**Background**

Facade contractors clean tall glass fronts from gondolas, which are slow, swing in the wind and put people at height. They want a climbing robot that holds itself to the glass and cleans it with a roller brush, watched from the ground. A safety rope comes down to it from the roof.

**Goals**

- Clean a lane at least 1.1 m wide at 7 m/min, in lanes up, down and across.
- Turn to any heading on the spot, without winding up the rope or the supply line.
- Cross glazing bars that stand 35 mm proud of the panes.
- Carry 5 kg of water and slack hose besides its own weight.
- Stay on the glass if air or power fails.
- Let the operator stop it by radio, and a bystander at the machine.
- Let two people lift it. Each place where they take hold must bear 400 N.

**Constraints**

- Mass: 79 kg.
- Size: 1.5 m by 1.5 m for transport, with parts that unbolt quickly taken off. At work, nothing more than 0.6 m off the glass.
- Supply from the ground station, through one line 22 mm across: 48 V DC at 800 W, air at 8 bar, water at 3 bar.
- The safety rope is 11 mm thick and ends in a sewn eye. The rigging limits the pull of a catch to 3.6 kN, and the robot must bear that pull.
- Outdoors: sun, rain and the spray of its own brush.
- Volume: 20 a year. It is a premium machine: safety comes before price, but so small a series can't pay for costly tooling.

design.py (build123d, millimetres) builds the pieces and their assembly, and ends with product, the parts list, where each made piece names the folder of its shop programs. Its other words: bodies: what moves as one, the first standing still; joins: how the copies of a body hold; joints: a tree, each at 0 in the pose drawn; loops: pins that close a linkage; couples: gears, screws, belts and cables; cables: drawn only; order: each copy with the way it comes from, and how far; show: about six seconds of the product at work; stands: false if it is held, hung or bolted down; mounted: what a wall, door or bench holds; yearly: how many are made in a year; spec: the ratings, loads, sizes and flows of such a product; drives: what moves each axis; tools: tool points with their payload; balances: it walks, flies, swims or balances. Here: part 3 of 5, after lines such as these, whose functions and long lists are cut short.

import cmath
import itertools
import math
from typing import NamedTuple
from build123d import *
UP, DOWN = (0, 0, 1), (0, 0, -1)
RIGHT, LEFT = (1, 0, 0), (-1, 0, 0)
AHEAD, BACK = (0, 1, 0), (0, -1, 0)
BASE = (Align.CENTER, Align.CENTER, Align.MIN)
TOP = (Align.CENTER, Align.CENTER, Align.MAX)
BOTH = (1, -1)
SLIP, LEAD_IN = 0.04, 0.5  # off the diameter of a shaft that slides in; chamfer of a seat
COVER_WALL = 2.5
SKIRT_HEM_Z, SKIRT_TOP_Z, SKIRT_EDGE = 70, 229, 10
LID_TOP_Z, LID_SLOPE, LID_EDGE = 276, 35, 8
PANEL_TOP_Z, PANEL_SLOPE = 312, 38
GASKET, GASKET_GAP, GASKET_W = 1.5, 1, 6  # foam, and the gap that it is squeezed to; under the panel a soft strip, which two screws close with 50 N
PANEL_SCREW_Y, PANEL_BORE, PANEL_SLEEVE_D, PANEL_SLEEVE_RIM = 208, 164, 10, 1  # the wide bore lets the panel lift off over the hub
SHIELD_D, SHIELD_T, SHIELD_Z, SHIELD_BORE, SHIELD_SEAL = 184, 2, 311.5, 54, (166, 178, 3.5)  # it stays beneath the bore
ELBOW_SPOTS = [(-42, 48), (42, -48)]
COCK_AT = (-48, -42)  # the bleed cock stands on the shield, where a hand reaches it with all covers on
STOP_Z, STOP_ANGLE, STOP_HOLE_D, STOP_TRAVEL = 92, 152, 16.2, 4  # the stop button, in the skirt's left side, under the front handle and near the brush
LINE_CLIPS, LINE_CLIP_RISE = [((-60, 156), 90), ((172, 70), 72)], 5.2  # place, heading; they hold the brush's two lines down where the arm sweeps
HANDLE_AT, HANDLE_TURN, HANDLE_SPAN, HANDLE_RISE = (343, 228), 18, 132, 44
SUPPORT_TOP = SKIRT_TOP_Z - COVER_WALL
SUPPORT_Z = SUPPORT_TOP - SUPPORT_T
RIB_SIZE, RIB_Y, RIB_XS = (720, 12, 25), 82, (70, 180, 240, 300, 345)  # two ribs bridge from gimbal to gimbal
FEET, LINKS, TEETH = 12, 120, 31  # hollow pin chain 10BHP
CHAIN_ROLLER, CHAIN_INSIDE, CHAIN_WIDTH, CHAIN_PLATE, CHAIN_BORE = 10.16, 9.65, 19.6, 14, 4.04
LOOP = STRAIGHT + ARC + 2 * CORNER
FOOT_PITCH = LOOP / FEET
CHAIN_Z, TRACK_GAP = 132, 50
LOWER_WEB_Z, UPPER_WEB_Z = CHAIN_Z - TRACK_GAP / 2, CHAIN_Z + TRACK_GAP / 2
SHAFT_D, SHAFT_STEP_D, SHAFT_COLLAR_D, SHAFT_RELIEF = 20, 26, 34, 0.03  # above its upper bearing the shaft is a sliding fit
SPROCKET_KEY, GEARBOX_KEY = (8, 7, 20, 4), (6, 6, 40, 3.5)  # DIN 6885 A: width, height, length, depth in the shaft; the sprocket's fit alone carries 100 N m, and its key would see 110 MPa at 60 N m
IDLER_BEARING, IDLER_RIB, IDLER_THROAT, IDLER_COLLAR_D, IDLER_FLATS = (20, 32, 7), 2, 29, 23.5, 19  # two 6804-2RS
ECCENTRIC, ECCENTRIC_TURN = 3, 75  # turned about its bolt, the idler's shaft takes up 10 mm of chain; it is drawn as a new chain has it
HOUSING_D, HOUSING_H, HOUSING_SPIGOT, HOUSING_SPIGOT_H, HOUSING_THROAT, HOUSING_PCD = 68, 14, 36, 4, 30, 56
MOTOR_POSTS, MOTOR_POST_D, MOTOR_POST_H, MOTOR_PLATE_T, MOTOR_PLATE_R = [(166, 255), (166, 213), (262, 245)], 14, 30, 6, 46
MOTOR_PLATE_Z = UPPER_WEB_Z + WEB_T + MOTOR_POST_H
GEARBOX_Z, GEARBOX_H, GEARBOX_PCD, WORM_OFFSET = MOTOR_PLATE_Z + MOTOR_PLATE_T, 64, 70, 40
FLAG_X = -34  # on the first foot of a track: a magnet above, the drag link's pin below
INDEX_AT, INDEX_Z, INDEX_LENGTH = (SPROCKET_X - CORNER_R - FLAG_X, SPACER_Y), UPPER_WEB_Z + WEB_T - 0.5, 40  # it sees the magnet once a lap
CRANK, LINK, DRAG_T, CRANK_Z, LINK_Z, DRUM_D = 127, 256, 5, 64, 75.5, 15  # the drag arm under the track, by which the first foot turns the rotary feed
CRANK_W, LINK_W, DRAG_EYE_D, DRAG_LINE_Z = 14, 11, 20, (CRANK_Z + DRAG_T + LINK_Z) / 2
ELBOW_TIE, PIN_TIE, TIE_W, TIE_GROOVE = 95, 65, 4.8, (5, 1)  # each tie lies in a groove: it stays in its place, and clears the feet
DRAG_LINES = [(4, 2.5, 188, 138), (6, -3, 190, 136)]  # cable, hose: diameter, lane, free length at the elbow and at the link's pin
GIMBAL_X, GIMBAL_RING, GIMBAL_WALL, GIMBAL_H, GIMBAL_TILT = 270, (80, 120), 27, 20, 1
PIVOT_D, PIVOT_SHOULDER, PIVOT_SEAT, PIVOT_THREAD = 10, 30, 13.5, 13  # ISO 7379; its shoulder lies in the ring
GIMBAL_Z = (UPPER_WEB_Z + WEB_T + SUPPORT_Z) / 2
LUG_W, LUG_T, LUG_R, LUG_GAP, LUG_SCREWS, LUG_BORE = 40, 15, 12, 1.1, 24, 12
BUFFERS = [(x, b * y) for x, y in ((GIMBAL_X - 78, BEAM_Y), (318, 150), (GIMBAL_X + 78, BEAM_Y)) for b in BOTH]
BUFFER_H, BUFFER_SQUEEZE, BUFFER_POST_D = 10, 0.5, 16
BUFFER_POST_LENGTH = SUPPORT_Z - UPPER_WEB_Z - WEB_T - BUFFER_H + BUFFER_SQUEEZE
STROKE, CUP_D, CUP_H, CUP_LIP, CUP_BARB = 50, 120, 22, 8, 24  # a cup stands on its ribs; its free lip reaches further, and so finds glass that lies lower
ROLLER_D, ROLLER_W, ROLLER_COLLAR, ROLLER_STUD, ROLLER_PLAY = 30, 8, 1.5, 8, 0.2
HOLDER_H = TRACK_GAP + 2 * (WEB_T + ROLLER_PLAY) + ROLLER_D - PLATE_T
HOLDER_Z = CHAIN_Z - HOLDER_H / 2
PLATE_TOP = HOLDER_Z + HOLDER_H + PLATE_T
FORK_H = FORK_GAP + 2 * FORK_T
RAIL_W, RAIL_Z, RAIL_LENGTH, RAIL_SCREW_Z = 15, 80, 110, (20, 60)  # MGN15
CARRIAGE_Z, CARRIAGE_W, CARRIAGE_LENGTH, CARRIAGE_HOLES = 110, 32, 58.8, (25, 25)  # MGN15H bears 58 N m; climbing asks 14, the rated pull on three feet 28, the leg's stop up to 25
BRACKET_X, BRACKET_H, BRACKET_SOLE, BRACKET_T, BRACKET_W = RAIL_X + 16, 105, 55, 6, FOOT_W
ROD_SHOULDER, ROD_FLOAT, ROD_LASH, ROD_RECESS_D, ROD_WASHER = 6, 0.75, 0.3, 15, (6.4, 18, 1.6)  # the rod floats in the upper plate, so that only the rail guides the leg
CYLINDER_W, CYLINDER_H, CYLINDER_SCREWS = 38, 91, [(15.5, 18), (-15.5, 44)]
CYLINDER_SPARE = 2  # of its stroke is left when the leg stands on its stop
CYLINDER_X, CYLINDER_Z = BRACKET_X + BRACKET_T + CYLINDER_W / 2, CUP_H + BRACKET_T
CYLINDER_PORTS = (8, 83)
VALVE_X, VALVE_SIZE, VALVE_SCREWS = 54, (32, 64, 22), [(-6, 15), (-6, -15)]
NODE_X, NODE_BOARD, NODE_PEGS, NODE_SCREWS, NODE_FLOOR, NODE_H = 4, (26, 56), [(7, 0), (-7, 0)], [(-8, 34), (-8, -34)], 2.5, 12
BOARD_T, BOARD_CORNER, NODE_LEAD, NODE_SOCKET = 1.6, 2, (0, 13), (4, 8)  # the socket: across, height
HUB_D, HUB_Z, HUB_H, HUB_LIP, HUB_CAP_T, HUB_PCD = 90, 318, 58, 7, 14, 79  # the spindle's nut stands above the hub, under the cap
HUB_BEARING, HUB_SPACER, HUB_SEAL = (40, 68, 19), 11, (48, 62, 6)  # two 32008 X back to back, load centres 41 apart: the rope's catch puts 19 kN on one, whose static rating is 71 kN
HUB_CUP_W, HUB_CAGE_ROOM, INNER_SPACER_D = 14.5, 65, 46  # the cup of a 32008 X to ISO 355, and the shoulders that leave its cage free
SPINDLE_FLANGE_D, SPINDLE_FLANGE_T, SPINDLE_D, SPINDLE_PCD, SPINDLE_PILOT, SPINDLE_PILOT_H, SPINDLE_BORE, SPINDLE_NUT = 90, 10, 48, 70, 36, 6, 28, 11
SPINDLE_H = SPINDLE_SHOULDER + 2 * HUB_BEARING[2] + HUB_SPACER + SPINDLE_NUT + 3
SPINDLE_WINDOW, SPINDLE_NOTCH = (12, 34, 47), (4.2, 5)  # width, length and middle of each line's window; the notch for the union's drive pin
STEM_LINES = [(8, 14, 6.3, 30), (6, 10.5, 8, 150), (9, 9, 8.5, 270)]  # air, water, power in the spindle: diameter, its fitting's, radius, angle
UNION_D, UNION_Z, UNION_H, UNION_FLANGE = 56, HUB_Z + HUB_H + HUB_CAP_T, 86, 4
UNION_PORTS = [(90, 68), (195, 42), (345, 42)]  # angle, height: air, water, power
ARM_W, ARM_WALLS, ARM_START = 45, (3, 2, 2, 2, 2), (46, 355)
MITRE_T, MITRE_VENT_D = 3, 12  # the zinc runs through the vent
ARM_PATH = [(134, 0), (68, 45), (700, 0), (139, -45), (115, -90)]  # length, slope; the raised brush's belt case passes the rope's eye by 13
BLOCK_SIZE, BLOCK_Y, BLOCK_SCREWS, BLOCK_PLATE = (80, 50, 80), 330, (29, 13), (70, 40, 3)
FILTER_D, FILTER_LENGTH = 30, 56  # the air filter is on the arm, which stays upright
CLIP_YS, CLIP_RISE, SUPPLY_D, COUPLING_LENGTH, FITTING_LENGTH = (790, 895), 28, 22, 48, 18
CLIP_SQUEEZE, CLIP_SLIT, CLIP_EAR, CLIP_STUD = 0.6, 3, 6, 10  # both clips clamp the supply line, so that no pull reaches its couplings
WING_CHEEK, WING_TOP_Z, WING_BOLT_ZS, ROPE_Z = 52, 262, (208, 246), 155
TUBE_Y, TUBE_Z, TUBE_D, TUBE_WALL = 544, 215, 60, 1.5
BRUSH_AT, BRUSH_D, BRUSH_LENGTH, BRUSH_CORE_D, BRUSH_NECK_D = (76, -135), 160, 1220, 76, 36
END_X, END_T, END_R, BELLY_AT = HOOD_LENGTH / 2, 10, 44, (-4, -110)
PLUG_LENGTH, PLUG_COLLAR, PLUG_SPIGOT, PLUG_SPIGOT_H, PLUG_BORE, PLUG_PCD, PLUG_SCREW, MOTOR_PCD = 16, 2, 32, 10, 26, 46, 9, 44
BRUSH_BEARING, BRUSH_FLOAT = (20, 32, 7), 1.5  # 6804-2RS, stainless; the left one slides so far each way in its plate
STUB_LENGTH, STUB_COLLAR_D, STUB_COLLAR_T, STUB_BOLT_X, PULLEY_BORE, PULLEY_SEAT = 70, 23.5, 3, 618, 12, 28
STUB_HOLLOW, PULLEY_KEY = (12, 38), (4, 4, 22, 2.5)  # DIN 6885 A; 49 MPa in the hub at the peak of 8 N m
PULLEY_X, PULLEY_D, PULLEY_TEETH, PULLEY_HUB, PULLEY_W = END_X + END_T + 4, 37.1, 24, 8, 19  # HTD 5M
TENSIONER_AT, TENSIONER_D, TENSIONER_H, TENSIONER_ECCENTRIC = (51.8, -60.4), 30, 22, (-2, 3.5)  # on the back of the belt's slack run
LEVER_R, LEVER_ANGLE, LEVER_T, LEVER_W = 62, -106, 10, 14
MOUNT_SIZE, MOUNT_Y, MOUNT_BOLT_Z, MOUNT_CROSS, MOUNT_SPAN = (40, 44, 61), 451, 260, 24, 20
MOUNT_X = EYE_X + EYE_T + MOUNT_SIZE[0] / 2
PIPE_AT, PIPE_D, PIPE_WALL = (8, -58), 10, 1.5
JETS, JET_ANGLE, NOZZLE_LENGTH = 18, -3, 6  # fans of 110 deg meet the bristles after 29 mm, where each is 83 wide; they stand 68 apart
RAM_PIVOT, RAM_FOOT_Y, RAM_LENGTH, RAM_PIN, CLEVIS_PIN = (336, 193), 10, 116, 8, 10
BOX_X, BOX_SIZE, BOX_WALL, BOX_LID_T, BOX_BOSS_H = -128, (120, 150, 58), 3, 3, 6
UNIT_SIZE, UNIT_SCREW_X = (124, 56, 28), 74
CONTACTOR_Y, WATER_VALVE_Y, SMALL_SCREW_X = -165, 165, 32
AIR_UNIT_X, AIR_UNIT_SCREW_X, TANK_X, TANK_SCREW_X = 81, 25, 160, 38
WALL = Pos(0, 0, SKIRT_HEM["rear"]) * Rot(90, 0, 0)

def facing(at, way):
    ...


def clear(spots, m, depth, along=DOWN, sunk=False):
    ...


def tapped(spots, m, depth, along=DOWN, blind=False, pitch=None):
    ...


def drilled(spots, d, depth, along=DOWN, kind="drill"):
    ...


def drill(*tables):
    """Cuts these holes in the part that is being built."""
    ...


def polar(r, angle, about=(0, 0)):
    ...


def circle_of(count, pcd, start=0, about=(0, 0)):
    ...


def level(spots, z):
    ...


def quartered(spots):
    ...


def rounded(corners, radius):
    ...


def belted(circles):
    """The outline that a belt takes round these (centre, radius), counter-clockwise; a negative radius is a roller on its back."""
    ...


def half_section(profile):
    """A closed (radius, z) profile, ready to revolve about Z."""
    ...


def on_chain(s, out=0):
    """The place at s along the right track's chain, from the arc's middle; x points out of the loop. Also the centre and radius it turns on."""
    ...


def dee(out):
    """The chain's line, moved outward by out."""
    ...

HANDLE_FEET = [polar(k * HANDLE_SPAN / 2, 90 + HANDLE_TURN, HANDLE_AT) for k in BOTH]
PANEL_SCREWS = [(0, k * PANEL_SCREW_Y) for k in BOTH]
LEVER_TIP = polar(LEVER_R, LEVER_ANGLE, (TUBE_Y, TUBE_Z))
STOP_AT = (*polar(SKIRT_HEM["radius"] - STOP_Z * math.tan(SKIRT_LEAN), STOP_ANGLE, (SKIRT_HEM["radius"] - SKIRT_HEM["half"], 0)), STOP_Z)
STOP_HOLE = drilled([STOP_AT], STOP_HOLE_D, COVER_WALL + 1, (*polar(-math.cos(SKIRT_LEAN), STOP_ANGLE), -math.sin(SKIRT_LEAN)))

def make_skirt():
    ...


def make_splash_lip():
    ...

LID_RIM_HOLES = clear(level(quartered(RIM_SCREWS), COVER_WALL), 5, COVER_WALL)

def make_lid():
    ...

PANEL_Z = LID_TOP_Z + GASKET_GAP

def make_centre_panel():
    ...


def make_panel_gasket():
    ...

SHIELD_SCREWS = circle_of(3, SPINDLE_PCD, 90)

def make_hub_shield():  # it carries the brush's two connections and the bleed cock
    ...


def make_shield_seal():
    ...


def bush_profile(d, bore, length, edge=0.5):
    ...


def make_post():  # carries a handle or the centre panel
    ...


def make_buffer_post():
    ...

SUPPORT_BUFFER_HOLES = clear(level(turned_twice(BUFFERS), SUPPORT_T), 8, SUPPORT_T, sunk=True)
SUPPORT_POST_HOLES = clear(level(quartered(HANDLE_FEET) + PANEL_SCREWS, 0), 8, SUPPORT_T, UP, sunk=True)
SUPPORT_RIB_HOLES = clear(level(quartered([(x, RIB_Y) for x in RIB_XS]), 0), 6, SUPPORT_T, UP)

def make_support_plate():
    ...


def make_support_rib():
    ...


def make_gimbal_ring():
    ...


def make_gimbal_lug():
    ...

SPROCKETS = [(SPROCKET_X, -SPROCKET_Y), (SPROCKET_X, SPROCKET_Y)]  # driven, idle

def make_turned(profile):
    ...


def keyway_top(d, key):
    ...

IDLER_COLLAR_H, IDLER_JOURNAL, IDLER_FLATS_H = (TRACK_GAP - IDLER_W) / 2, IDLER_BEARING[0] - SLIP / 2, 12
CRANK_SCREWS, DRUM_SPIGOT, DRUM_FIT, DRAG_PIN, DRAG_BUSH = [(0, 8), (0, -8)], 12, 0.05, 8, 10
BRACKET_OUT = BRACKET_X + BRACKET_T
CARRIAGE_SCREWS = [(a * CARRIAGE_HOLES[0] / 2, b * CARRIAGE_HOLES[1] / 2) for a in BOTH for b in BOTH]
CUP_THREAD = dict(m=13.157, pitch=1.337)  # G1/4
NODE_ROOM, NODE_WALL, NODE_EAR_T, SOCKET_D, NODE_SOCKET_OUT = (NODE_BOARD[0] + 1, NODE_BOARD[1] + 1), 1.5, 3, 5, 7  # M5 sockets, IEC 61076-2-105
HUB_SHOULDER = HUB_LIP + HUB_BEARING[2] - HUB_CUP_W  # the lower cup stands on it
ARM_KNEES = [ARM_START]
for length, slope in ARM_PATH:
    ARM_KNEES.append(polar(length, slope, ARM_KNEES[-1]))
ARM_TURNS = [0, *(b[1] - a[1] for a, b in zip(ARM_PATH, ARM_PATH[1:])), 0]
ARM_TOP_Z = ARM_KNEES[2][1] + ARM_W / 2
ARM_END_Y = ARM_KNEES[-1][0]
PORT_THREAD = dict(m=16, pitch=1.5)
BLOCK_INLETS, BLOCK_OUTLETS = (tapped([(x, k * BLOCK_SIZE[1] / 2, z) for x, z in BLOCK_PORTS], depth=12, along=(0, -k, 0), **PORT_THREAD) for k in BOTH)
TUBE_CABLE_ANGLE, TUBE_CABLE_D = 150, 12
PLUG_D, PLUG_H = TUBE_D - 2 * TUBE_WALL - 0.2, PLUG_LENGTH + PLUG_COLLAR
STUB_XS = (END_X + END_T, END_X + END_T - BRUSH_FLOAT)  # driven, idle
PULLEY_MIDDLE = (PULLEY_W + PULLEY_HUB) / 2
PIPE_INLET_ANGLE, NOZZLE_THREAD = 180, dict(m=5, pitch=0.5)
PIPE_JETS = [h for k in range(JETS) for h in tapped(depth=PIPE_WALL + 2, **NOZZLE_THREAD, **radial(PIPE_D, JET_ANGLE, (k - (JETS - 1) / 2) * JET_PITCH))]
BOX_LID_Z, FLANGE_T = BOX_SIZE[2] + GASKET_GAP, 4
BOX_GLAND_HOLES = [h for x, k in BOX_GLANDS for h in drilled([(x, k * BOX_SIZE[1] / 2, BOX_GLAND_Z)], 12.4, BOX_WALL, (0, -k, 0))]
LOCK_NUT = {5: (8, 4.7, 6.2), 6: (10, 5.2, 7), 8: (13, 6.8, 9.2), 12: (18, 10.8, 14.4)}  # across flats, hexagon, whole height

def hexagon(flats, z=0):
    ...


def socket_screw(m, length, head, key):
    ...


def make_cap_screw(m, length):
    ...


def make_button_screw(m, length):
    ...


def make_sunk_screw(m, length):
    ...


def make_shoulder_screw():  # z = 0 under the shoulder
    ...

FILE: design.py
def make_low_shoulder_screw(shoulder, thread=DRAG_T):  # z = 0 under the shoulder
    r = (DRAG_PIN - SLIP) / 2
    return socket_screw(6, thread, [(3, 0), (r, 0), (r, shoulder), (6.5, shoulder), (6.5, shoulder + 2)], 4)


def make_pipe_plug():
    return socket_screw(8, 20, [(4, 0), (6, 0), (6, 4)], 4)


def make_nut(m, flats, body, height):
    with BuildPart() as nut:
        extrude(hexagon(flats), amount=body)
        Cylinder(0.45 * flats, height, align=BASE)
        Cylinder(m / 2, height, align=BASE, mode=Mode.SUBTRACT)
    return nut.part


def make_lock_nut(m):
    return make_nut(m, *LOCK_NUT[m])


def make_ring(bore, outside, width):
    with BuildPart() as ring:
        Cylinder(outside / 2, width, align=BASE)
        Cylinder(bore / 2, width, align=BASE, mode=Mode.SUBTRACT)
    return ring.part


def race(size):
    return size[0] + 0.32 * (size[1] - size[0])


def make_inner_ring(size):
    return make_ring(size[0], race(size), size[2])


def make_outer_ring(size):
    return make_ring(race(size) + 0.4, size[1], size[2])


def make_spindle_nut():  # KMK 8
    with BuildPart() as nut:
        revolve(half_section([(HUB_BEARING[0] / 2, 0), (24.3, 0), (29, 2.5), (29, SPINDLE_NUT), (HUB_BEARING[0] / 2, SPINDLE_NUT)]), Axis.Z)
        with PolarLocations(29, 4):
            Box(5, 6, SPINDLE_NUT, align=BASE, mode=Mode.SUBTRACT)
    return nut.part


def make_insert():
    return make_turned([(1.5, -5), (2, -5), (2, 0), (1.5, 0)])


E_CLIP = {4: (3.2, 7, 0.6), 8: (6, 12, 0.7), 10: (8, 16, 1)}  # DIN 6799 for each pin: groove, outside, thickness
CLIP_PLAY = 0.3


def make_clevis_pin(d, grip):
    """Its head bears on z = 0; its clip lies just beyond the grip."""
    r, groove, near = (d - SLIP) / 2, E_CLIP[d][0] / 2, -grip - CLIP_PLAY
    far = near - E_CLIP[d][2] - 0.05
    return make_turned([(0, far - 2), (r - 0.5, far - 2), (r, far - 1.5), (r, far), (groove, far), (groove, near), (r, near), (r, 0), (r + 1.5, 0), (r + 1.5, 1.5), (0, 1.5)])


def make_e_clip(d):
    groove, outside, thickness = E_CLIP[d]
    with BuildPart() as clip:
        add(make_ring(groove, outside, thickness))
        Box(outside, 0.87 * groove, thickness, align=(Align.MIN, Align.CENTER, Align.MIN), mode=Mode.SUBTRACT)
    return clip.part


STANDOFF = SHIELD_Z - SUPPORT_TOP - SPINDLE_FLANGE_T
STANDOFF_THREAD = tapped([(0, 0, STANDOFF)], 5, 10)


def make_standoff():
    with BuildPart() as standoff:
        extrude(hexagon(8), amount=STANDOFF)
        Cylinder(2.5, 8, align=TOP)
        drill(STANDOFF_THREAD)
    return standoff.part


def make_flanged_bush(bore, outside, length, flange, thickness):
    return make_turned([(bore / 2, -thickness), (flange / 2, -thickness), (flange / 2, 0), (outside / 2, 0), (outside / 2, length), (bore / 2, length)])


def make_key(d, key):
    width, height, length, depth = key
    with BuildPart() as made:
        with BuildSketch(Plane.YZ.offset(d / 2 - depth)):
            SlotOverall(length, width, rotation=90)
        extrude(amount=height)
    return made.part


def make_fitting(thread, reach, flats, d, length, bore):
    """A fitting or gland: its thread points down from z = 0, its body up."""
    with BuildPart() as fitting:
        Cylinder(thread / 2, reach, align=TOP)
        extrude(hexagon(flats), amount=4)
        Cylinder(d / 2, length, align=BASE)
        chamfer(fitting.edges().group_by(Axis.Z)[-1], 1.5)
        Cylinder(bore / 2, 2 * (length + reach), mode=Mode.SUBTRACT)
    return fitting.part


# Bought units: their outsides only

def make_handle():
    half, w = HANDLE_SPAN / 2, 10
    with BuildPart() as handle:
        with BuildSketch(Plane.XZ) as side:
            Polygon((-half - w, 0), (w - half, 0), (w + 1 - half, HANDLE_RISE - 12), (half - w - 1, HANDLE_RISE - 12), (half - w, 0), (half + w, 0), (half + w - 5, HANDLE_RISE), (5 - half - w, HANDLE_RISE), align=None)
            fillet(side.vertices().group_by(Axis.Y)[-1], 14)
            fillet(side.vertices().filter_by_position(Axis.Y, HANDLE_RISE - 12.01, HANDLE_RISE - 11.99), 7)
        extrude(amount=w - 1, both=True)
        fillet([e for e in handle.edges() if abs(e.center().Y) > w - 2 and e.center().Z > 1], 3)
        drill(clear([(k * half, 0, 12) for k in BOTH], 8, 12), drilled([(k * half, 0, 12) for k in BOTH], 13.5, HANDLE_RISE, UP))
    return handle.part


def make_grommet():
    r = TUBE_CABLE_D / 2
    return make_turned([(3.5, 2), (r + 2, 2), (r + 2, 0), (r, 0), (r, -TUBE_WALL - 1), (r + 1, -TUBE_WALL - 1), (r - 1, -TUBE_WALL - 4), (3.5, -TUBE_WALL - 4)])


def make_shield_grommet():
    r, lip = SHIELD_BORE / 2, SHIELD_BORE / 2 + 2.5
    return make_turned([(SPINDLE_D / 2, -2), (lip, -2), (lip, 0), (r, 0), (r, SHIELD_T), (lip, SHIELD_T), (lip, SHIELD_T + 2), (SPINDLE_D / 2, SHIELD_T + 2)])


def make_buffer():
    return make_turned([(0, -BUFFER_H), (18, -BUFFER_H), (20, 2 - BUFFER_H), (20, 0), (4, 0), (4, 10), (0, 10)])


def make_chain():  # the link plates of each side are drawn as one band
    with BuildPart() as chain:
        with BuildSketch(mode=Mode.PRIVATE) as band:
            add(dee(CHAIN_PLATE / 2))
            add(dee(-CHAIN_PLATE / 2), mode=Mode.SUBTRACT)
        for k in BOTH:
            extrude(Plane.XY.offset(k * CHAIN_INSIDE / 2) * band.sketch, amount=(CHAIN_WIDTH - CHAIN_INSIDE) / 2, dir=(0, 0, k))
        with Locations([on_chain(FOOT_PITCH / 2 + k * LOOP / LINKS)[0] for k in range(LINKS)]):
            Cylinder(CHAIN_ROLLER / 2, CHAIN_INSIDE + 1)
        with Locations([on_chain((k + 0.5) * FOOT_PITCH)[0] for k in range(FEET)]):
            Cylinder(CHAIN_BORE / 2, CHAIN_WIDTH, mode=Mode.SUBTRACT)
    return chain.part


GEARBOX_THREADS = tapped(level(circle_of(4, GEARBOX_PCD, 45), 0), 6, 14, UP)
MOTOR_SOCKET = (WORM_OFFSET - 36, 190, GEARBOX_H / 2 + 6)


def make_gear_motor():
    with BuildPart() as unit:
        with BuildSketch():
            with Locations((14, 0)):
                RectangleRounded(112, 84, 22)
        extrude(amount=GEARBOX_H)
        with Locations(facing((WORM_OFFSET, 30, GEARBOX_H / 2 + 0.5), AHEAD)):
            Cylinder(26, 30, align=BASE)
            with Locations((0, 0, 20)):
                Cylinder(31, 125, align=BASE)
                Cylinder(28, 170, align=BASE)  # brake and encoder
        with Locations(facing(MOTOR_SOCKET, RIGHT)):
            Cylinder(8, 16, align=BASE)
        drill(drilled([(0, 0, GEARBOX_H)], 32.1, GEARBOX_H), drilled([(0, 0, GEARBOX_H - 20)], 44, GEARBOX_H - 40), GEARBOX_THREADS)
    return unit.part


def make_gear_output():
    with BuildPart() as sleeve:
        Cylinder(16, GEARBOX_H, align=BASE)
        with Locations((0, 0, GEARBOX_H / 2)):
            Cylinder(21.9, GEARBOX_H - 40.2)
        Cylinder(SHAFT_D / 2, GEARBOX_H, align=BASE, mode=Mode.SUBTRACT)
        Box(keyway_top(SHAFT_D, GEARBOX_KEY), GEARBOX_KEY[0], GEARBOX_H, align=(Align.MIN, Align.CENTER, Align.MIN), mode=Mode.SUBTRACT)
    return sleeve.part


FEED_THREADS = tapped(level(circle_of(3, HOUSING_PCD), 0), 5, 9, UP)
FEED_H = TRACK_GAP - 2


def make_rotary_feed():
    with BuildPart() as feed:
        revolve(half_section([(10.05, 0), (HOUSING_D / 2, 0), (HOUSING_D / 2, 9), (23, 9), (23, FEED_H), (0, FEED_H), (0, 30.1), (14.1, 30.1), (14.1, 19.9), (10.05, 19.9)]), Axis.Z)
        drill(FEED_THREADS)
    return feed.part


ROTOR_R, ROTOR_END = 15, CRANK_Z + DRAG_T - LOWER_WEB_Z
ROTOR_THREADS = tapped(level(CRANK_SCREWS, ROTOR_END), 4, 9, UP)


def make_feed_rotor():
    with BuildPart() as rotor:
        revolve(half_section([(0, ROTOR_END), (ROTOR_R, ROTOR_END), (ROTOR_R, -0.5), (10, -0.5), (10, 20), (14, 20), (14, 30), (0, 30)]), Axis.Z)
        drill(ROTOR_THREADS)
    return rotor.part


def make_guide_roller():
    """The tyre turns on a ball bearing on its stud; they are drawn as one solid"""
    r, top = ROLLER_D / 2, ROLLER_COLLAR + ROLLER_W
    tyre = [(9.5, ROLLER_COLLAR), (r - 0.5, ROLLER_COLLAR), (r, ROLLER_COLLAR + 0.5), (r, top - 0.5), (r - 0.5, top), (9.5, top), (9.5, top - 1)]
    return socket_screw(6, ROLLER_STUD, [(3, 0), (5, 0), (5, ROLLER_COLLAR + 1), (9.5, ROLLER_COLLAR + 1), *tyre, (5, top - 1), (5, top)], 4)


def make_magnet():
    return make_turned([(0, 0), (3, 0), (3, 3), (0, 3)])


def make_node_socket():
    return make_turned([(0, -NODE_WALL), (SOCKET_D / 2, -NODE_WALL), (SOCKET_D / 2, 0), (3.5, 0), (3.5, 2), (SOCKET_D / 2, 2), (SOCKET_D / 2, NODE_SOCKET_OUT), (0, NODE_SOCKET_OUT)])


def make_node_resin():  # only what stands above the board's parts is drawn
    with BuildPart() as resin:
        with BuildSketch(Plane.XY.offset(NODE_H - 0.5)):
            RectangleRounded(*NODE_ROOM, 1.5)
            with Locations(NODE_LEAD):
                Circle(2.2, mode=Mode.SUBTRACT)
        extrude(amount=-4)
    return resin.part

def make_index_sensor():
    return make_turned([(0, 0), (4, 0), (4, 34), (3, INDEX_LENGTH), (0, INDEX_LENGTH)])


RAIL_THREADS = tapped([(0, 0, HOLDER_Z - RAIL_Z + z) for z in RAIL_SCREW_Z], 4, 7.5, RIGHT)
CARRIAGE_THREADS = tapped([(16, y, z) for y, z in CARRIAGE_SCREWS], 3, 5, LEFT)


def rail_section(play):
    side = [(0, 7.5 + play), (5.5 - play, 7.5 + play), (7, 6 + play), (8.5 + play, 7.5 + play), (10 + play, 7.5 + play)]
    return rounded([(x, -y) for x, y in side] + side[::-1], 0)


def make_rail():
    with BuildPart() as rail:
        extrude(rail_section(0), amount=RAIL_LENGTH)
        drill(RAIL_THREADS)
    return rail.part


def make_carriage():
    with BuildPart() as carriage:
        with Locations((10, 0)):
            Box(12, CARRIAGE_W, CARRIAGE_LENGTH)
        extrude(rail_section(0.04), amount=CARRIAGE_LENGTH / 2, both=True, mode=Mode.SUBTRACT)
        drill(CARRIAGE_THREADS)
    return carriage.part


CYLINDER_HOLES = clear([(CYLINDER_W / 2, y, z - BRACKET_T) for y, z in CYLINDER_SCREWS], 4, CYLINDER_W, LEFT)
PISTON_Z = 64  # above the cylinder's foot, with the cup down
ROD_LENGTH = HOLDER_Z + HOLDER_H - ROD_WASHER[2] - CYLINDER_Z - PISTON_Z
ROD_THREAD, ROD_SCREW = tapped([(0, 0, ROD_LENGTH)], 6, 12), 10
SWITCH_X, SWITCH_Z = 10, (12, 32)  # it closes when the cup is up


def make_lift_cylinder():
    with BuildPart() as cylinder:
        with BuildSketch():
            RectangleRounded(CYLINDER_W, CYLINDER_W, 2)
        extrude(amount=CYLINDER_H)
        for z, k in zip(CYLINDER_PORTS, BOTH):
            with Locations(facing((0, -k * CYLINDER_W / 2, z), (0, -k, 0))):
                Cylinder(4.5, 7, align=BASE)
        with Locations((SWITCH_X, -CYLINDER_W / 2, SWITCH_Z[0])):
            Box(4, 5, SWITCH_Z[1] - SWITCH_Z[0], align=(Align.CENTER, Align.MAX, Align.MIN))
        drill(drilled([(0, 0, PISTON_Z + 10 + CYLINDER_SPARE)], 25, STROKE + 10 + CYLINDER_SPARE), drilled([(0, 0, CYLINDER_H)], 10.05, CYLINDER_H - PISTON_Z), CYLINDER_HOLES)
    return cylinder.part


def make_piston_rod():
    with BuildPart() as rod:
        Cylinder(12.45, 10, align=BASE)
        Cylinder(5, ROD_LENGTH, align=BASE)
        drill(ROD_THREAD)
    return rod.part


def make_suction_cup():
    """Its lip is drawn free, also where the glass presses it back to the level of the ribs"""
    r, stud = CUP_D / 2, CUP_THREAD["m"] / 2
    with BuildPart() as cup:
        revolve(half_section([(0, 3), (r - 16, 3), (r - 2, -CUP_LIP), (r, -CUP_LIP), (r, 1 - CUP_LIP), (r - 12, 7), (r - 14, 10), (17, 10), (17, CUP_H), (stud, CUP_H), (stud, CUP_H + BRACKET_T), (0, CUP_H + BRACKET_T)]), Axis.Z)
        with PolarLocations(25, 6):
            Box(34, 6, 3, align=BASE)
        with Locations(facing((0, 0, CUP_H - 5), AHEAD)):
            Cylinder(4, CUP_BARB, align=BASE)
        drill(drilled([(0, CUP_BARB, CUP_H - 5)], 2.5, CUP_BARB, BACK), drilled([(0, 0, CUP_H - 3)], 5, CUP_H))
    return cup.part


def boxed_unit(size, screws, sockets, m=5, flange=0):
    """A case on z = 0, screwed down through its body or by flanges; sockets are (place, way out, diameter)."""
    with BuildPart() as unit:
        with BuildSketch():
            RectangleRounded(*size[:2], 3)
        extrude(amount=size[2])
        if flange:
            with BuildSketch():
                RectangleRounded(2 * screws[0][0] + 14, size[1], 3)
            extrude(amount=flange)
        for at, way, d in sockets:
            with Locations(facing(at, way)):
                Cylinder(d / 2, SOCKET, align=BASE)
        drill(clear(level(screws, flange or size[2]), m, flange or size[2]))
    return unit.part


SOCKET, SOCKET_Z, SOCKET_STEP = 5, 18, 18
SMALL_SIZE, SMALL_SOCKET_Y, SMALL_SOCKET_Z, AIR_UNIT_SIZE = (44, 44, 42), 12.5, 28, (36, 84, 58)
TANK_SIZE, TANK_PORTS, TANK_PORT_Z = (30, 150), [(-10, 1), (10, 1), (0, -1)], 44  # in, right track, left track
VALVE_RING, VALVE_PLUG = (-9, 13), (24, 17)
VALVE_PORTS = [(4, 1, 17), (4, -1, 17), (4, 1, 7), (4, -1, 7)]  # across, which end, height: cylinder up, cylinder down, cup, the cylinder's switch


def make_foot_valve():
    ring = [((VALVE_RING[0], k * VALVE_SIZE[1] / 2, VALVE_RING[1]), (0, k, 0), 11) for k in BOTH]
    ports = [((x, k * VALVE_SIZE[1] / 2, z), (0, k, 0), 8) for x, k, z in VALVE_PORTS]
    return boxed_unit(VALVE_SIZE, VALVE_SCREWS, ring + ports + [((-VALVE_SIZE[0] / 2, *VALVE_PLUG), LEFT, 9)], 3)


def make_electronics_unit():
    sockets = [((a * UNIT_SIZE[0] / 2, b * SOCKET_STEP, SOCKET_Z), (a, 0, 0), 12) for a in BOTH for b in (-1, 0, 1)]
    return boxed_unit(UNIT_SIZE, [(a * UNIT_SCREW_X, 0) for a in BOTH], sockets, flange=FLANGE_T)


def make_small_unit():  # contactor or water valve; its inlet faces back
    sockets = [((a * SMALL_SIZE[0] / 2, b * SMALL_SOCKET_Y, SMALL_SOCKET_Z), (a, 0, 0), 12) for a in BOTH for b in (-1, 0, 1)]
    return boxed_unit(SMALL_SIZE, [(a * SMALL_SCREW_X, 0) for a in BOTH], sockets + [((0, -SMALL_SIZE[1] / 2, SMALL_SOCKET_Z), BACK, 16)], flange=FLANGE_T)


AIR_UNIT_PORTS = [(-9, 48), (9, 48), (-11, 32), (0, 32), (11, 32)]  # in, out, plug, brush up, brush down


def make_air_unit():
    sockets = [((x, AIR_UNIT_SIZE[1] / 2, z), AHEAD, 14 if z > 40 else 9) for x, z in AIR_UNIT_PORTS]
    sockets.append(((0, -AIR_UNIT_SIZE[1] / 2, AIR_UNIT_PORTS[1][1]), BACK, 9))  # to the bleed cock, behind the check valve
    return boxed_unit(AIR_UNIT_SIZE, [(a * AIR_UNIT_SCREW_X, 0) for a in BOTH], sockets, flange=FLANGE_T)


def make_reservoir():
    r, length = TANK_SIZE
    with BuildPart() as tank:
        with Locations((0, 0, r + 6)):
            Cylinder(r, length, rotation=(90, 0, 0))
        fillet(tank.edges().filter_by(GeomType.CIRCLE), 8)
        Box(2 * TANK_SCREW_X + 14, 60, FLANGE_T, align=BASE)
        Box(24, 60, 12, align=BASE)
        with Locations([facing((x, k * length / 2, TANK_PORT_Z), (0, k, 0)) for x, k in TANK_PORTS]):
            Cylinder(7, SOCKET, align=BASE)
        drill(clear([(a * TANK_SCREW_X, a * 22, FLANGE_T) for a in BOTH], 5, FLANGE_T))
    return tank.part


STEM_LOW, STEM_FITTING = -18, 15
STEM_PIN_Z = SUPPORT_TOP + SPINDLE_H - UNION_Z - SPINDLE_NOTCH[1] / 2
UNION_STUB = UNION_D / 2 + 8


def make_rotary_union():
    with BuildPart() as union:
        revolve(half_section([
            (12.05, 0), (HUB_D / 2, 0), (HUB_D / 2, UNION_FLANGE), (UNION_D / 2, UNION_FLANGE), (UNION_D / 2, UNION_H - 2), (UNION_D / 2 - 2, UNION_H), (0, UNION_H),
            (0, 60.1), (16.1, 60.1), (16.1, 49.9), (12.05, 49.9),
        ]), Axis.Z)
        with Locations([facing((*polar(UNION_STUB, angle), z), (*polar(1, angle), 0)) for angle, z in UNION_PORTS]):
            Cylinder(8, 12, align=TOP)
        drill(clear(level(circle_of(4, HUB_PCD, 45), UNION_FLANGE), 4, UNION_FLANGE))
    return union.part


def make_union_stem():
    """It slides into the spindle with its lines already plugged in, and its pin in the spindle's notch keeps it from turning"""
    r = SPINDLE_BORE / 2 - 0.1
    with BuildPart() as stem:
        revolve(half_section([(0, STEM_LOW), (r, STEM_LOW), (r, -0.5), (12, -0.5), (12, 50), (16, 50), (16, 60), (0, 60)]), Axis.Z)
        for _, fitting, radius, angle in STEM_LINES:
            with Locations((*polar(radius, angle), STEM_LOW)):
                Cylinder(fitting / 2, STEM_FITTING, align=TOP)
        with Locations(facing((0, 0, STEM_PIN_Z), (*polar(1, STEM_LINES[2][3]), 0))):
            Cylinder(2, HUB_BEARING[0] / 2 - 1, align=BASE)
    return stem.part


def make_relief_valve():
    with BuildPart() as valve:
        revolve(half_section([(0, -10), (8, -10), (8, 0), (13, 0), (13, 8), (9, 8), (9, 12), (16, 12), (16, 26), (14, 28), (0, 28)]), Axis.Z)
        with Locations((0, 0, 20)), PolarLocations(17.5, 10):
            Cylinder(3, 16, mode=Mode.SUBTRACT)
    return valve.part


FILTER_THREAD = tapped([(0, 0, FILTER_LENGTH)], depth=12, **PORT_THREAD)


def make_air_filter():
    with BuildPart() as case:
        add(make_fitting(PORT_THREAD["m"], 10, 22, 22, FILTER_LENGTH, 9))
        with Locations((0, 0, 6)):
            Cylinder(FILTER_D / 2, FILTER_LENGTH - 12, align=BASE)
        with Locations(facing((0, 0, 13), RIGHT)):  # drain
            Cylinder(4, FILTER_D / 2 + 6, align=BASE)
        drill(drilled([(0, 0, FILTER_LENGTH)], 9, FILTER_LENGTH), FILTER_THREAD)
    return case.part


CLIP_SCREW_Z, CLIP_EARS = CLIP_RISE + SUPPLY_D / 2 + 10, CLIP_SLIT + 2 * CLIP_EAR
CLIP_THREADS = tapped([(0, 0, 0)], 6, 12, UP) + tapped([(-CLIP_SLIT / 2, 0, CLIP_SCREW_Z)], 5, CLIP_EAR, LEFT)


def make_hose_clip():
    """It is screwed on to a stud. It opens for the line, and a screw across its slit draws it shut."""
    with BuildPart() as clip:
        with BuildSketch(Plane.XZ):
            with Locations((0, CLIP_RISE)):
                Circle(SUPPLY_D / 2 + 6)
            Rectangle(18, CLIP_RISE, align=(Align.CENTER, Align.MIN))
            Rectangle(CLIP_EARS, CLIP_SCREW_Z + 6, align=(Align.CENTER, Align.MIN))
            with Locations((0, CLIP_RISE)):
                Circle((SUPPLY_D - CLIP_SQUEEZE) / 2, mode=Mode.SUBTRACT)
                Rectangle(CLIP_SLIT, CLIP_SCREW_Z, align=(Align.CENTER, Align.MIN), mode=Mode.SUBTRACT)
        extrude(amount=8, both=True)
        drill(CLIP_THREADS, clear([(CLIP_EARS / 2, 0, CLIP_SCREW_Z)], 5, CLIP_EAR, LEFT))
    return clip.part


def make_pin(d, length):
    return make_turned(bush_profile(d, 0, length))


def make_line_tie(width):
    """Round a bar that lies on z = 0, and the two lines on top of it"""
    height = DRAG_LINE_Z - CRANK_Z + DRAG_LINES[1][0] / 2 - TIE_GROOVE[1]
    with BuildPart() as tie:
        with BuildSketch(Plane.YZ), Locations((0, TIE_GROOVE[1] + height / 2)):
            RectangleRounded(width + 2, height + 2, 1)
            Rectangle(width, height, mode=Mode.SUBTRACT)
        extrude(amount=TIE_W / 2, both=True)
    return tie.part


STOP_THREAD, STOP_DEPTH, STOP_COLLAR, STOP_HEAD_D, STOP_HEIGHT = 16, 20, 7, 29, 20
STOP_SAG = 0.1  # the skirt curves by so much under flange and nut


def make_stop_button():
    r = STOP_THREAD / 2
    return make_turned([(0, -STOP_DEPTH), (r, -STOP_DEPTH), (r, 0), (r + 3, 0), (r + 3, 2), (r + 1, STOP_COLLAR), (4.05, STOP_COLLAR), (4.05, 0), (6.05, 0), (6.05, -3 - STOP_TRAVEL), (0, -3 - STOP_TRAVEL)])


def make_stop_button_head():
    r, under = STOP_HEAD_D / 2, STOP_COLLAR + STOP_TRAVEL
    return make_turned([(0, -3), (6, -3), (6, 0), (4, 0), (4, under), (r, under), (r, STOP_HEIGHT - 3), (r - 4, STOP_HEIGHT - 1), (0, STOP_HEIGHT)])


def make_bleed_cock():
    with BuildPart() as cock:
        Cylinder(6, ELBOW_THREAD, align=TOP)
        extrude(hexagon(16), amount=4)
        Cylinder(6, 9, align=BASE)
        with Locations((0, 0, 9)):
            Box(20, 5, 7, align=BASE)
    return cock.part


ELBOW_OUT, ELBOW_Z, ELBOW_THREAD = 16, 10, 12
ELBOW_LOW = SHIELD_Z + SHIELD_T - ELBOW_THREAD


def make_line_clip():
    with BuildPart() as clip:
        Box(14, 14, 1.5, align=BASE)
        with Locations(facing((0, 0, LINE_CLIP_RISE), RIGHT)):
            Cylinder(LINE_CLIP_RISE - 0.2, 8)
            Cylinder(3.6, 14, mode=Mode.SUBTRACT)
    return clip.part


def make_elbow():
    with BuildPart() as elbow:
        Cylinder(6, ELBOW_THREAD, align=TOP)
        Cylinder(9, ELBOW_Z + 6, align=BASE)
        chamfer(elbow.edges().group_by(Axis.Z)[-1], 2)
        with Locations(facing((0, 0, ELBOW_Z), RIGHT)):
            Cylinder(5, ELBOW_OUT, align=BASE)
    return elbow.part


BRUSH_NECK_X, BRUSH_ROWS, BRUSH_TUFTS = END_X - 4, 14, 36
STUB_GRIP = 32


def make_brush_roller():
    step, r, core = BRUSH_LENGTH / BRUSH_TUFTS, BRUSH_D / 2, BRUSH_CORE_D / 2
    with BuildPart() as brush:
        Cylinder(core, BRUSH_LENGTH)
        Cylinder(BRUSH_NECK_D / 2, 2 * BRUSH_NECK_X)
        for k in BOTH:
            drill(drilled([(0, 0, k * BRUSH_NECK_X)], BRUSH_BEARING[0], STUB_LENGTH - 10, (0, 0, -k)))
            drill(clear([(STUB_GRIP / 2, 0, k * STUB_BOLT_X)], 5, STUB_GRIP, LEFT), *(drilled([(a * STUB_GRIP / 2, 0, k * STUB_BOLT_X)], 12, 4, (a, 0, 0)) for a in BOTH))
        with Locations([Rot(0, 0, 360 * row / BRUSH_ROWS) * Pos(core - 2, 0, (k - (BRUSH_TUFTS - 1) / 2 + 0.2 * (-1) ** row) * step) * Rot(0, 0, -90) for row in range(BRUSH_ROWS) for k in range(BRUSH_TUFTS)]):
            Wedge(10, r - core + 1.2, 12, -6, -4, 16, 16, align=(Align.CENTER, Align.MIN, Align.CENTER))
    return brush.part


BRUSH_MOTOR_LENGTH, BRUSH_MOTOR_SHAFT = 190, PULLEY_X + PULLEY_W + PULLEY_HUB - END_X + PLUG_H
BRUSH_MOTOR_THREADS = tapped(level(circle_of(4, MOTOR_PCD, 45), 0), 4, 9)


def make_brush_motor():
    with BuildPart() as motor:
        revolve(half_section([
            (0, -BRUSH_MOTOR_LENGTH), (24, -BRUSH_MOTOR_LENGTH), (26, 2 - BRUSH_MOTOR_LENGTH), (26, 0), (PLUG_BORE / 2 - 0.05, 0), (PLUG_BORE / 2 - 0.05, 3), (6.05, 3),
            (6.05, -19.9), (10.1, -19.9), (10.1, -30.1), (0, -30.1),
        ]), Axis.Z)
        drill(BRUSH_MOTOR_THREADS)
    return motor.part


def make_brush_motor_shaft():
    with BuildPart() as shaft:
        revolve(half_section([(0, -30), (10, -30), (10, -20), (6, -20), (6, BRUSH_MOTOR_SHAFT), (0, BRUSH_MOTOR_SHAFT)]), Axis.Z)
        with Locations((0, 0, BRUSH_MOTOR_SHAFT - PULLEY_MIDDLE)):
            add(make_key(PULLEY_BORE, PULLEY_KEY), mode=Mode.SUBTRACT)
    return shaft.part


PULLEY_THREAD = tapped([(15, 0, PULLEY_HUB / 2)], 4, 10, LEFT)


def make_pulley():
    with BuildPart() as pulley:
        with BuildSketch(Plane.XY.offset(PULLEY_HUB)):
            Circle(PULLEY_D / 2)
            with PolarLocations(PULLEY_D / 2 - 0.6, PULLEY_TEETH):
                Circle(1.55, mode=Mode.SUBTRACT)
        extrude(amount=PULLEY_W)
        Cylinder(15, PULLEY_HUB, align=BASE)
        with Locations((0, 0, PULLEY_HUB), (0, 0, PULLEY_HUB + PULLEY_W - 1.5)):
            Cylinder(21.5, 1.5, align=BASE)
        drill(drilled([(0, 0, 0)], PULLEY_BORE + 0.02, PULLEY_HUB + PULLEY_W, UP), PULLEY_THREAD)
        Box(keyway_top(PULLEY_BORE, PULLEY_KEY), PULLEY_KEY[0], PULLEY_HUB + PULLEY_W, align=(Align.MIN, Align.CENTER, Align.MIN), mode=Mode.SUBTRACT)
    return pulley.part


def belt_line(out):
    return belted([((0, 0), PULLEY_D / 2 + out), (BRUSH_AT, PULLEY_D / 2 + out), (TENSIONER_AT, out - 1.7 - TENSIONER_D / 2)])


def make_belt():  # drawn without its teeth
    with BuildPart() as belt:
        extrude(belt_line(1.7), amount=15)
        extrude(belt_line(0), amount=15, mode=Mode.SUBTRACT)
    return belt.part


def make_belt_tensioner():
    """A roller on ball bearings round an eccentric hub; they are drawn as one solid"""
    with BuildPart() as roller:
        revolve(half_section([(0, 0), (9, 0), (9, 5), (TENSIONER_D / 2, 5), (TENSIONER_D / 2, TENSIONER_H - 0.5), (9.5, TENSIONER_H - 0.5), (9.5, TENSIONER_H), (0, TENSIONER_H)]), Axis.Z)
        drill(drilled([(*TENSIONER_ECCENTRIC, TENSIONER_H)], 6.2, TENSIONER_H))
    return roller.part


NOZZLE_REACH, SADDLE_OUT = 2.5, 20


def make_nozzle():
    with BuildPart() as nozzle:
        add(make_fitting(NOZZLE_THREAD["m"], NOZZLE_REACH, 7, 6, NOZZLE_LENGTH, 1))
        with Locations((0, 0, NOZZLE_LENGTH)):  # the fan lies along the pipe
            Box(7, 0.6, 1, align=TOP, mode=Mode.SUBTRACT)
    return nozzle.part


def make_saddle():
    with BuildPart() as saddle:
        Cylinder(PIPE_D / 2 + 4, 20)
        with Locations(facing((0, 0, 0), LEFT)):
            Cylinder(6, SADDLE_OUT, align=BASE)
        drill(drilled([(0, 0, 10)], PIPE_D, 20), drilled([(-SADDLE_OUT, 0, 0)], 4, SADDLE_OUT, RIGHT))
    return saddle.part


# The brush's lift cylinder, ISO 6432, lies along z from its rear pin, which lies along x.
RAM_REACH = math.dist(RAM_PIVOT, LEVER_TIP)
RAM_BORE, RAM_STROKE, RAM_OUT, RAM_D, RAM_ROD, RAM_PISTON, RAM_PORTS = 25, 40, 6.5, 32, 10, 46, (22, RAM_LENGTH - 9)
RAM_FORK, CLEVIS_W, RAM_FITTING = 24, 20, 16
PORT_G18 = dict(m=9.728, pitch=0.907)  # G1/8
RAM_THREADS = tapped([(0, -RAM_D / 2, z) for z in RAM_PORTS], depth=8, along=AHEAD, **PORT_G18)


def make_ram():
    with BuildPart() as ram:
        revolve(half_section([(0, 14), (RAM_D / 2, 14), (RAM_D / 2, 32), (13.5, 32), (13.5, RAM_LENGTH - 18), (RAM_D / 2, RAM_LENGTH - 18), (RAM_D / 2, RAM_LENGTH), (11, RAM_LENGTH), (11, RAM_LENGTH + 22), (0, RAM_LENGTH + 22)]), Axis.Z)
        Cylinder(10, 16, rotation=(0, 90, 0))
        Box(16, 20, 14, align=BASE)
        drill(drilled([(8, 0, 0)], RAM_PIN, 16, LEFT), drilled([(0, 0, RAM_PISTON - RAM_OUT)], RAM_BORE, RAM_STROKE + 10, UP), drilled([(0, 0, RAM_PISTON)], RAM_ROD + 0.05, RAM_LENGTH, UP), RAM_THREADS)
    return ram.part


def make_ram_fitting(elbow=False):
    with BuildPart() as fitting:
        add(make_fitting(PORT_G18["m"], 6, 12, 11, RAM_FITTING, 3))
        if elbow:
            with Locations(facing((0, 0, RAM_FITTING - 5), RIGHT)):
                Cylinder(4.5, RAM_FITTING, align=BASE)
    return fitting.part


def make_ram_rod():
    with BuildPart() as rod:
        with Locations((0, 0, RAM_PISTON)):
            Cylinder(RAM_BORE / 2 - 0.05, 10, align=BASE)
            Cylinder(RAM_ROD / 2, RAM_REACH - RAM_PISTON - 30, align=BASE)
        with Locations((0, 0, RAM_REACH + 12)):  # clevis ISO 8140
            Box(CLEVIS_W, CLEVIS_W, 52, align=TOP)
            Box(LEVER_T + 0.4, CLEVIS_W, 32, align=TOP, mode=Mode.SUBTRACT)
        chamfer(rod.edges().filter_by(Axis.X).group_by(Axis.Z)[-1], 4)
        drill(drilled([(CLEVIS_W / 2, 0, RAM_REACH)], CLEVIS_PIN, CLEVIS_W, LEFT))
    return rod.part


def make_ram_foot():  # its screws lie between its ears, out of the way of the passing feet
    rise = SUPPORT_Z - RAM_PIVOT[1]
    with BuildPart() as foot:
        Cylinder(10, RAM_FORK, rotation=(0, 90, 0))
        Box(RAM_FORK, 20, rise, align=BASE)
        with Locations((0, 0, rise - FLANGE_T)):
            Box(16.4, 20, 2 * rise, align=TOP, mode=Mode.SUBTRACT)
            Box(RAM_FORK, 2 * RAM_FOOT_Y + 12, FLANGE_T, align=BASE)
        drill(drilled([(RAM_FORK / 2, 0, 0)], RAM_PIN, RAM_FORK, LEFT), clear([(0, b * RAM_FOOT_Y, rise) for b in BOTH], 5, FLANGE_T))
    return foot.part


# Places

def standing(at, z_dir, y_dir):
    return Plane(origin=at, x_dir=Vector(y_dir).cross(Vector(z_dir)), z_dir=z_dir).location


def mouths(places, *tables):
    return [place * hole.mouth for place in places for table in tables for hole in table]


def clip_on(pin, d, grip):
    return pin * Pos(0, 0, -grip - CLIP_PLAY - E_CLIP[d][2]) * Rot(0, 0, -90)


def spots_at(places, spots, z, way=UP):
    return [place * facing((x, y, z), way) for place in places for x, y in spots]


FLIP = Rot(180, 0, 0)
SUPPORT = WALL * Pos(0, 0, SUPPORT_Z)
SKIRT, LID, PANEL = (WALL * Pos(0, 0, z) for z in (SKIRT_HEM_Z, SKIRT_TOP_Z, PANEL_Z))
HANDLES = [WALL * Pos(a * HANDLE_AT[0], b * HANDLE_AT[1], LID_TOP_Z) * Rot(0, 0, 90 + a * b * HANDLE_TURN) for a in BOTH for b in BOTH]
SHIELD = WALL * Pos(0, 0, SHIELD_Z)
ELBOWS = [SHIELD * Pos(*spot, SHIELD_T) * Rot(0, 0, turn) for spot, turn in zip(ELBOW_SPOTS, (90, 20))]
COCK, STOP = SHIELD * Pos(*COCK_AT, SHIELD_T), SKIRT * standing(STOP_AT, -Vector(STOP_HOLE[0].along), UP) * Pos(0, 0, -STOP_SAG)
CLIPS = [WALL * Pos(*at, PANEL_TOP_Z) * Rot(0, 0, heading) for at, heading in LINE_CLIPS]

SIDES = ("right", "left")
TRACKS = [WALL, WALL * Rot(0, 0, 180)]
LOWER_PLATES = [track * Pos(0, 0, LOWER_WEB_Z) * FLIP for track in TRACKS]
UPPER_PLATES = [track * Pos(0, 0, UPPER_WEB_Z) for track in TRACKS]
SPROCKET_TURN = on_chain(3.5 * FOOT_PITCH)[0].orientation.Z  # a tooth gap lies under the corner's foot
SHAFTS = [track * Pos(x, y) * Rot(0, 0, math.copysign(SPROCKET_TURN, y)) for track in TRACKS for x, y in SPROCKETS]
DRIVE_SHAFTS, IDLERS = SHAFTS[::2], SHAFTS[1::2]
IDLER_SHAFTS = [track * Pos(*SPROCKETS[1], LOWER_WEB_Z) * Rot(0, 0, ECCENTRIC_TURN) for track in TRACKS]
IDLER_BEARINGS = [shaft * Pos(0, 0, IDLER_COLLAR_H + k * (IDLER_BEARING[2] + IDLER_RIB)) for shaft in IDLER_SHAFTS for k in range(2)]
HOUSINGS = [track * Pos(*SPROCKETS[0], LOWER_WEB_Z) for track in TRACKS] + [track * Pos(*SPROCKETS[0], UPPER_WEB_Z) * FLIP for track in TRACKS]
MOTOR_PLATES = [track * Pos(*SPROCKETS[0], MOTOR_PLATE_Z) for track in TRACKS]
GEAR_MOTORS = [plate * Pos(0, 0, MOTOR_PLATE_T) for plate in MOTOR_PLATES]
FEEDS = [track * Pos(GIMBAL_X, 0, LOWER_WEB_Z) for track in TRACKS]


def drag_angles(s):
    """Of the crank, and of the link against the crank, when the first foot stands at s."""
    x, y, _ = on_chain(s, FLAG_X)[0].position - Vector(GIMBAL_X, 0)
    reach = math.hypot(x, y)
    crank = math.atan2(y, x) - math.acos((CRANK ** 2 + reach ** 2 - LINK ** 2) / (2 * CRANK * reach))
    return math.degrees(crank), math.degrees(math.acos((reach ** 2 - CRANK ** 2 - LINK ** 2) / (2 * CRANK * LINK)))


CRANK_TURN, LINK_TURN = drag_angles(FOOT_PITCH / 2)
ROTORS = [feed * Rot(0, 0, CRANK_TURN) for feed in FEEDS]
CRANKS = [rotor * Pos(0, 0, CRANK_Z - LOWER_WEB_Z) for rotor in ROTORS]
DRAG_LINKS = [crank * Pos(CRANK, 0, LINK_Z - CRANK_Z) * Rot(0, 0, LINK_TURN) for crank in CRANKS]
RINGS = [track * Pos(GIMBAL_X, 0, GIMBAL_Z) for track in TRACKS]
LUG_WAYS = [(RIGHT, 0), (LEFT, 0), (AHEAD, 1), (BACK, 1)]  # the first two stand on the track, the others hang from the support plate
LUGS = [ring * standing(Vector(way) * (GIMBAL_RING[axis] / 2 + LUG_GAP), way, (UP, DOWN)[axis]) for ring in RINGS for way, axis in LUG_WAYS]

ON_STRAIGHT = [on_chain((k + 0.5) * FOOT_PITCH)[1] is None for k in range(FEET)] * 2  # these grip; the others are lifted
HOLDERS = [track * on_chain((k + 0.5) * FOOT_PITCH)[0] for track in TRACKS for k in range(FEET)]
CUPS = [holder * Pos(0, 0, 0 if down else STROKE) for holder, down in zip(HOLDERS, ON_STRAIGHT)]
LOWER_ROLLER_PLATES = [holder * Pos(0, 0, HOLDER_Z) * FLIP for holder in HOLDERS]
UPPER_ROLLER_PLATES = [holder * Pos(0, 0, HOLDER_Z + HOLDER_H) for holder in HOLDERS]
ROLLER_PLATES = [plate for pair in zip(LOWER_ROLLER_PLATES, UPPER_ROLLER_PLATES) for plate in pair]
BRACKETS = [cup * Pos(BRACKET_OUT, 0, CUP_H) for cup in CUPS]
CYLINDERS = [cup * Pos(CYLINDER_X, 0, CYLINDER_Z) for cup in CUPS]
NODES = [holder * Pos(NODE_X, 0, PLATE_TOP) for holder in HOLDERS]

SPINDLE, HUB, UNION = (WALL * Pos(0, 0, z) for z in (SUPPORT_TOP, HUB_Z, UNION_Z))
HUB_BEARINGS = [HUB * Pos(0, 0, HUB_LIP + k * (HUB_BEARING[2] + HUB_SPACER)) for k in range(2)]
HUB_CUPS = [HUB * Pos(0, 0, HUB_SHOULDER + k * (HUB_CUP_W + HUB_SPACER)) for k in range(2)]
ARM = [WALL * Plane.YZ.location * Pos(*knee) * Rot(0, 0, slope) for knee, (_, slope) in zip(ARM_KNEES, ARM_PATH)]
MITRES = [place * Rot(0, 0, -turn / 2) * standing((-MITRE_T / 2, 0, 0), RIGHT, UP) for place, turn in zip(ARM[1:], ARM_TURNS[1:])]
HOSE_CLIPS = [WALL * Pos(0, y, ARM_TOP_Z) for y in CLIP_YS]
BLOCK_Z = ARM_TOP_Z + BLOCK_PLATE[2]
BLOCK, BLOCK_SEAT = (WALL * Pos(0, BLOCK_Y, z) for z in (BLOCK_Z, ARM_TOP_Z))
FILTER = BLOCK * BLOCK_INLETS[0].mouth
RIGHT_WING, LEFT_WING = (WALL * Pos(a * ARM_W / 2, ARM_END_Y, ROPE_Z) for a in BOTH)

CARRIER = WALL * Pos(0, TUBE_Y, TUBE_Z) * Plane.YZ.location
BRUSH = CARRIER * Pos(*BRUSH_AT) * Rot(0, 0, -90)
PLUGS = [CARRIER * Pos(0, 0, END_X), CARRIER * Pos(0, 0, -END_X) * FLIP]
STUBS = [BRUSH * Pos(0, 0, STUB_XS[0]), BRUSH * Pos(0, 0, -STUB_XS[1]) * FLIP]
PULLEYS = [shaft * Pos(0, 0, PULLEY_X + PULLEY_W + PULLEY_HUB) * FLIP for shaft in (CARRIER, BRUSH)]  # their teeth lie next to the bearings
RETAINER, TENSIONER = (CARRIER * Pos(*at, END_X + END_T) for at in (BRUSH_AT, TENSIONER_AT))
BRUSH_MOTOR = CARRIER * Pos(0, 0, END_X - PLUG_H)
CASE = CARRIER * Pos(0, 0, END_X + END_T)
PIPE = CARRIER * Pos(*PIPE_AT)
NOZZLES = [PIPE * standing(hole.at, -Vector(hole.along), Vector(hole.along).cross(Vector(UP))) for hole in PIPE_JETS]
MOUNTS = [WALL * Pos(a * MOUNT_X, MOUNT_Y, SUPPORT_TOP) for a in BOTH]
RAM_WAY = (Vector(0, *LEVER_TIP) - Vector(0, *RAM_PIVOT)).normalized()
RAM = WALL * Plane(origin=(0, *RAM_PIVOT), x_dir=RIGHT, z_dir=RAM_WAY).location
RAM_FITTINGS = [RAM * standing(hole.at, BACK, RIGHT) for hole in RAM_THREADS]
CHAIN_PINS = [holder * Pos(0, 0, CHAIN_Z + FORK_H / 2) for holder in HOLDERS]
RAM_PINS = [RAM * standing((RAM_FORK / 2, 0, 0), RIGHT, AHEAD), RAM * standing((CLEVIS_W / 2, 0, RAM_REACH), RIGHT, AHEAD)]
BOX = WALL * Pos(BOX_X, 0, SUPPORT_TOP)
GLANDS = [BOX * standing(hole.at, -Vector(hole.along), RIGHT) for hole in BOX_GLAND_HOLES]


def on_support(x, y):
    return WALL * Pos(x, y, SUPPORT_TOP)


def at_both_ends(spots, reach):
    """On the carrier, facing outward, right end first."""
    return [CARRIER * facing((x, y, k * reach), (0, 0, k)) for k in BOTH for x, y in spots]


def copies(piece, places):
    return [place * piece for place in places]


if __name__ == "__main__":
    assembly = Compound(children=[
        SUPPORT * make_support_plate(),  # Support plate-1

        *copies(make_support_rib(), [on_support(0, b * RIB_Y) * Pos(0, 0, RIB_SIZE[2] / 2) for b in BOTH]),  # Support rib
        *copies(make_button_screw(6, 20), mouths([SUPPORT], SUPPORT_RIB_HOLES)),  # Rib screw
        SKIRT * make_skirt(),  # Skirt-1
        SKIRT * make_splash_lip(),  # Splash lip-1
        LID * make_lid(),  # Lid-1
        STOP * make_stop_button(),  # Stop button-1
        STOP * make_stop_button_head(),  # Stop button head-1
        STOP * Pos(0, 0, -COVER_WALL - STOP_SAG) * FLIP * make_nut(STOP_THREAD, 19, 4, 4),  # Stop button nut-1
        WALL * Pos(0, 0, LID_TOP_Z) * make_panel_gasket(),  # Panel gasket-1
        PANEL * make_centre_panel(),  # Centre panel-1
        *copies(make_post(), spots_at([WALL], quartered(HANDLE_FEET) + PANEL_SCREWS, SUPPORT_TOP)),  # Post
        *copies(make_buffer_post(), spots_at(TRACKS, BUFFERS, SUPPORT_Z, DOWN)),  # Buffer post
        *copies(make_sunk_screw(8, 20), mouths([SUPPORT], SUPPORT_POST_HOLES, SUPPORT_BUFFER_HOLES)),  # Post screw
        *copies(make_buffer(), spots_at(TRACKS, BUFFERS, SUPPORT_Z - BUFFER_POST_LENGTH)),  # Buffer
        *copies(make_button_screw(5, 12), mouths([LID], LID_RIM_HOLES)),  # Lid screw
        *copies(make_handle(), HANDLES),  # Handle
        *copies(make_cap_screw(8, 25), spots_at([WALL], quartered(HANDLE_FEET), LID_TOP_Z + 12)),  # Handle screw
        *copies(make_flanged_bush(8.4, PANEL_SLEEVE_D, 2 * COVER_WALL + GASKET_GAP, 16, PANEL_SLEEVE_RIM), spots_at([PANEL], PANEL_SCREWS, COVER_WALL, DOWN)),  # Panel sleeve
        *copies(make_button_screw(8, 20), spots_at([PANEL], PANEL_SCREWS, COVER_WALL + PANEL_SLEEVE_RIM)),  # Panel screw
        *copies(make_standoff(), spots_at([SPINDLE], SHIELD_SCREWS, SPINDLE_FLANGE_T)),  # Shield standoff
        SHIELD * make_hub_shield(),  # Hub shield-1
        *copies(make_button_screw(5, 10), spots_at([SHIELD], SHIELD_SCREWS, SHIELD_T)),  # Shield screw
        SHIELD * Pos(0, 0, SHIELD_T) * make_shield_seal(),  # Shield seal-1
        SHIELD * make_shield_grommet(),  # Shield grommet-1
        ELBOWS[0] * make_elbow(),  # Water elbow-1
        ELBOWS[1] * make_elbow(),  # Brush connector-1
        COCK * make_bleed_cock(),  # Bleed cock-1
        *copies(make_nut(12, 18, 6, 6), [fitting * Pos(0, 0, -SHIELD_T) * FLIP for fitting in (*ELBOWS, COCK)]),  # Elbow nut
        *copies(make_line_clip(), CLIPS),  # Line clip

        *copies(make_gimbal_ring(), RINGS),  # Gimbal ring
        *copies(make_gimbal_lug(), LUGS),  # Gimbal lug
        *copies(make_flanged_bush(PIVOT_D + SLIP, LUG_BORE, LUG_T, 18, 1), LUGS),  # Gimbal bush
        *copies(make_shoulder_screw(), [lug * Pos(0, 0, -LUG_GAP - PIVOT_SEAT) for lug in LUGS]),  # Gimbal pivot
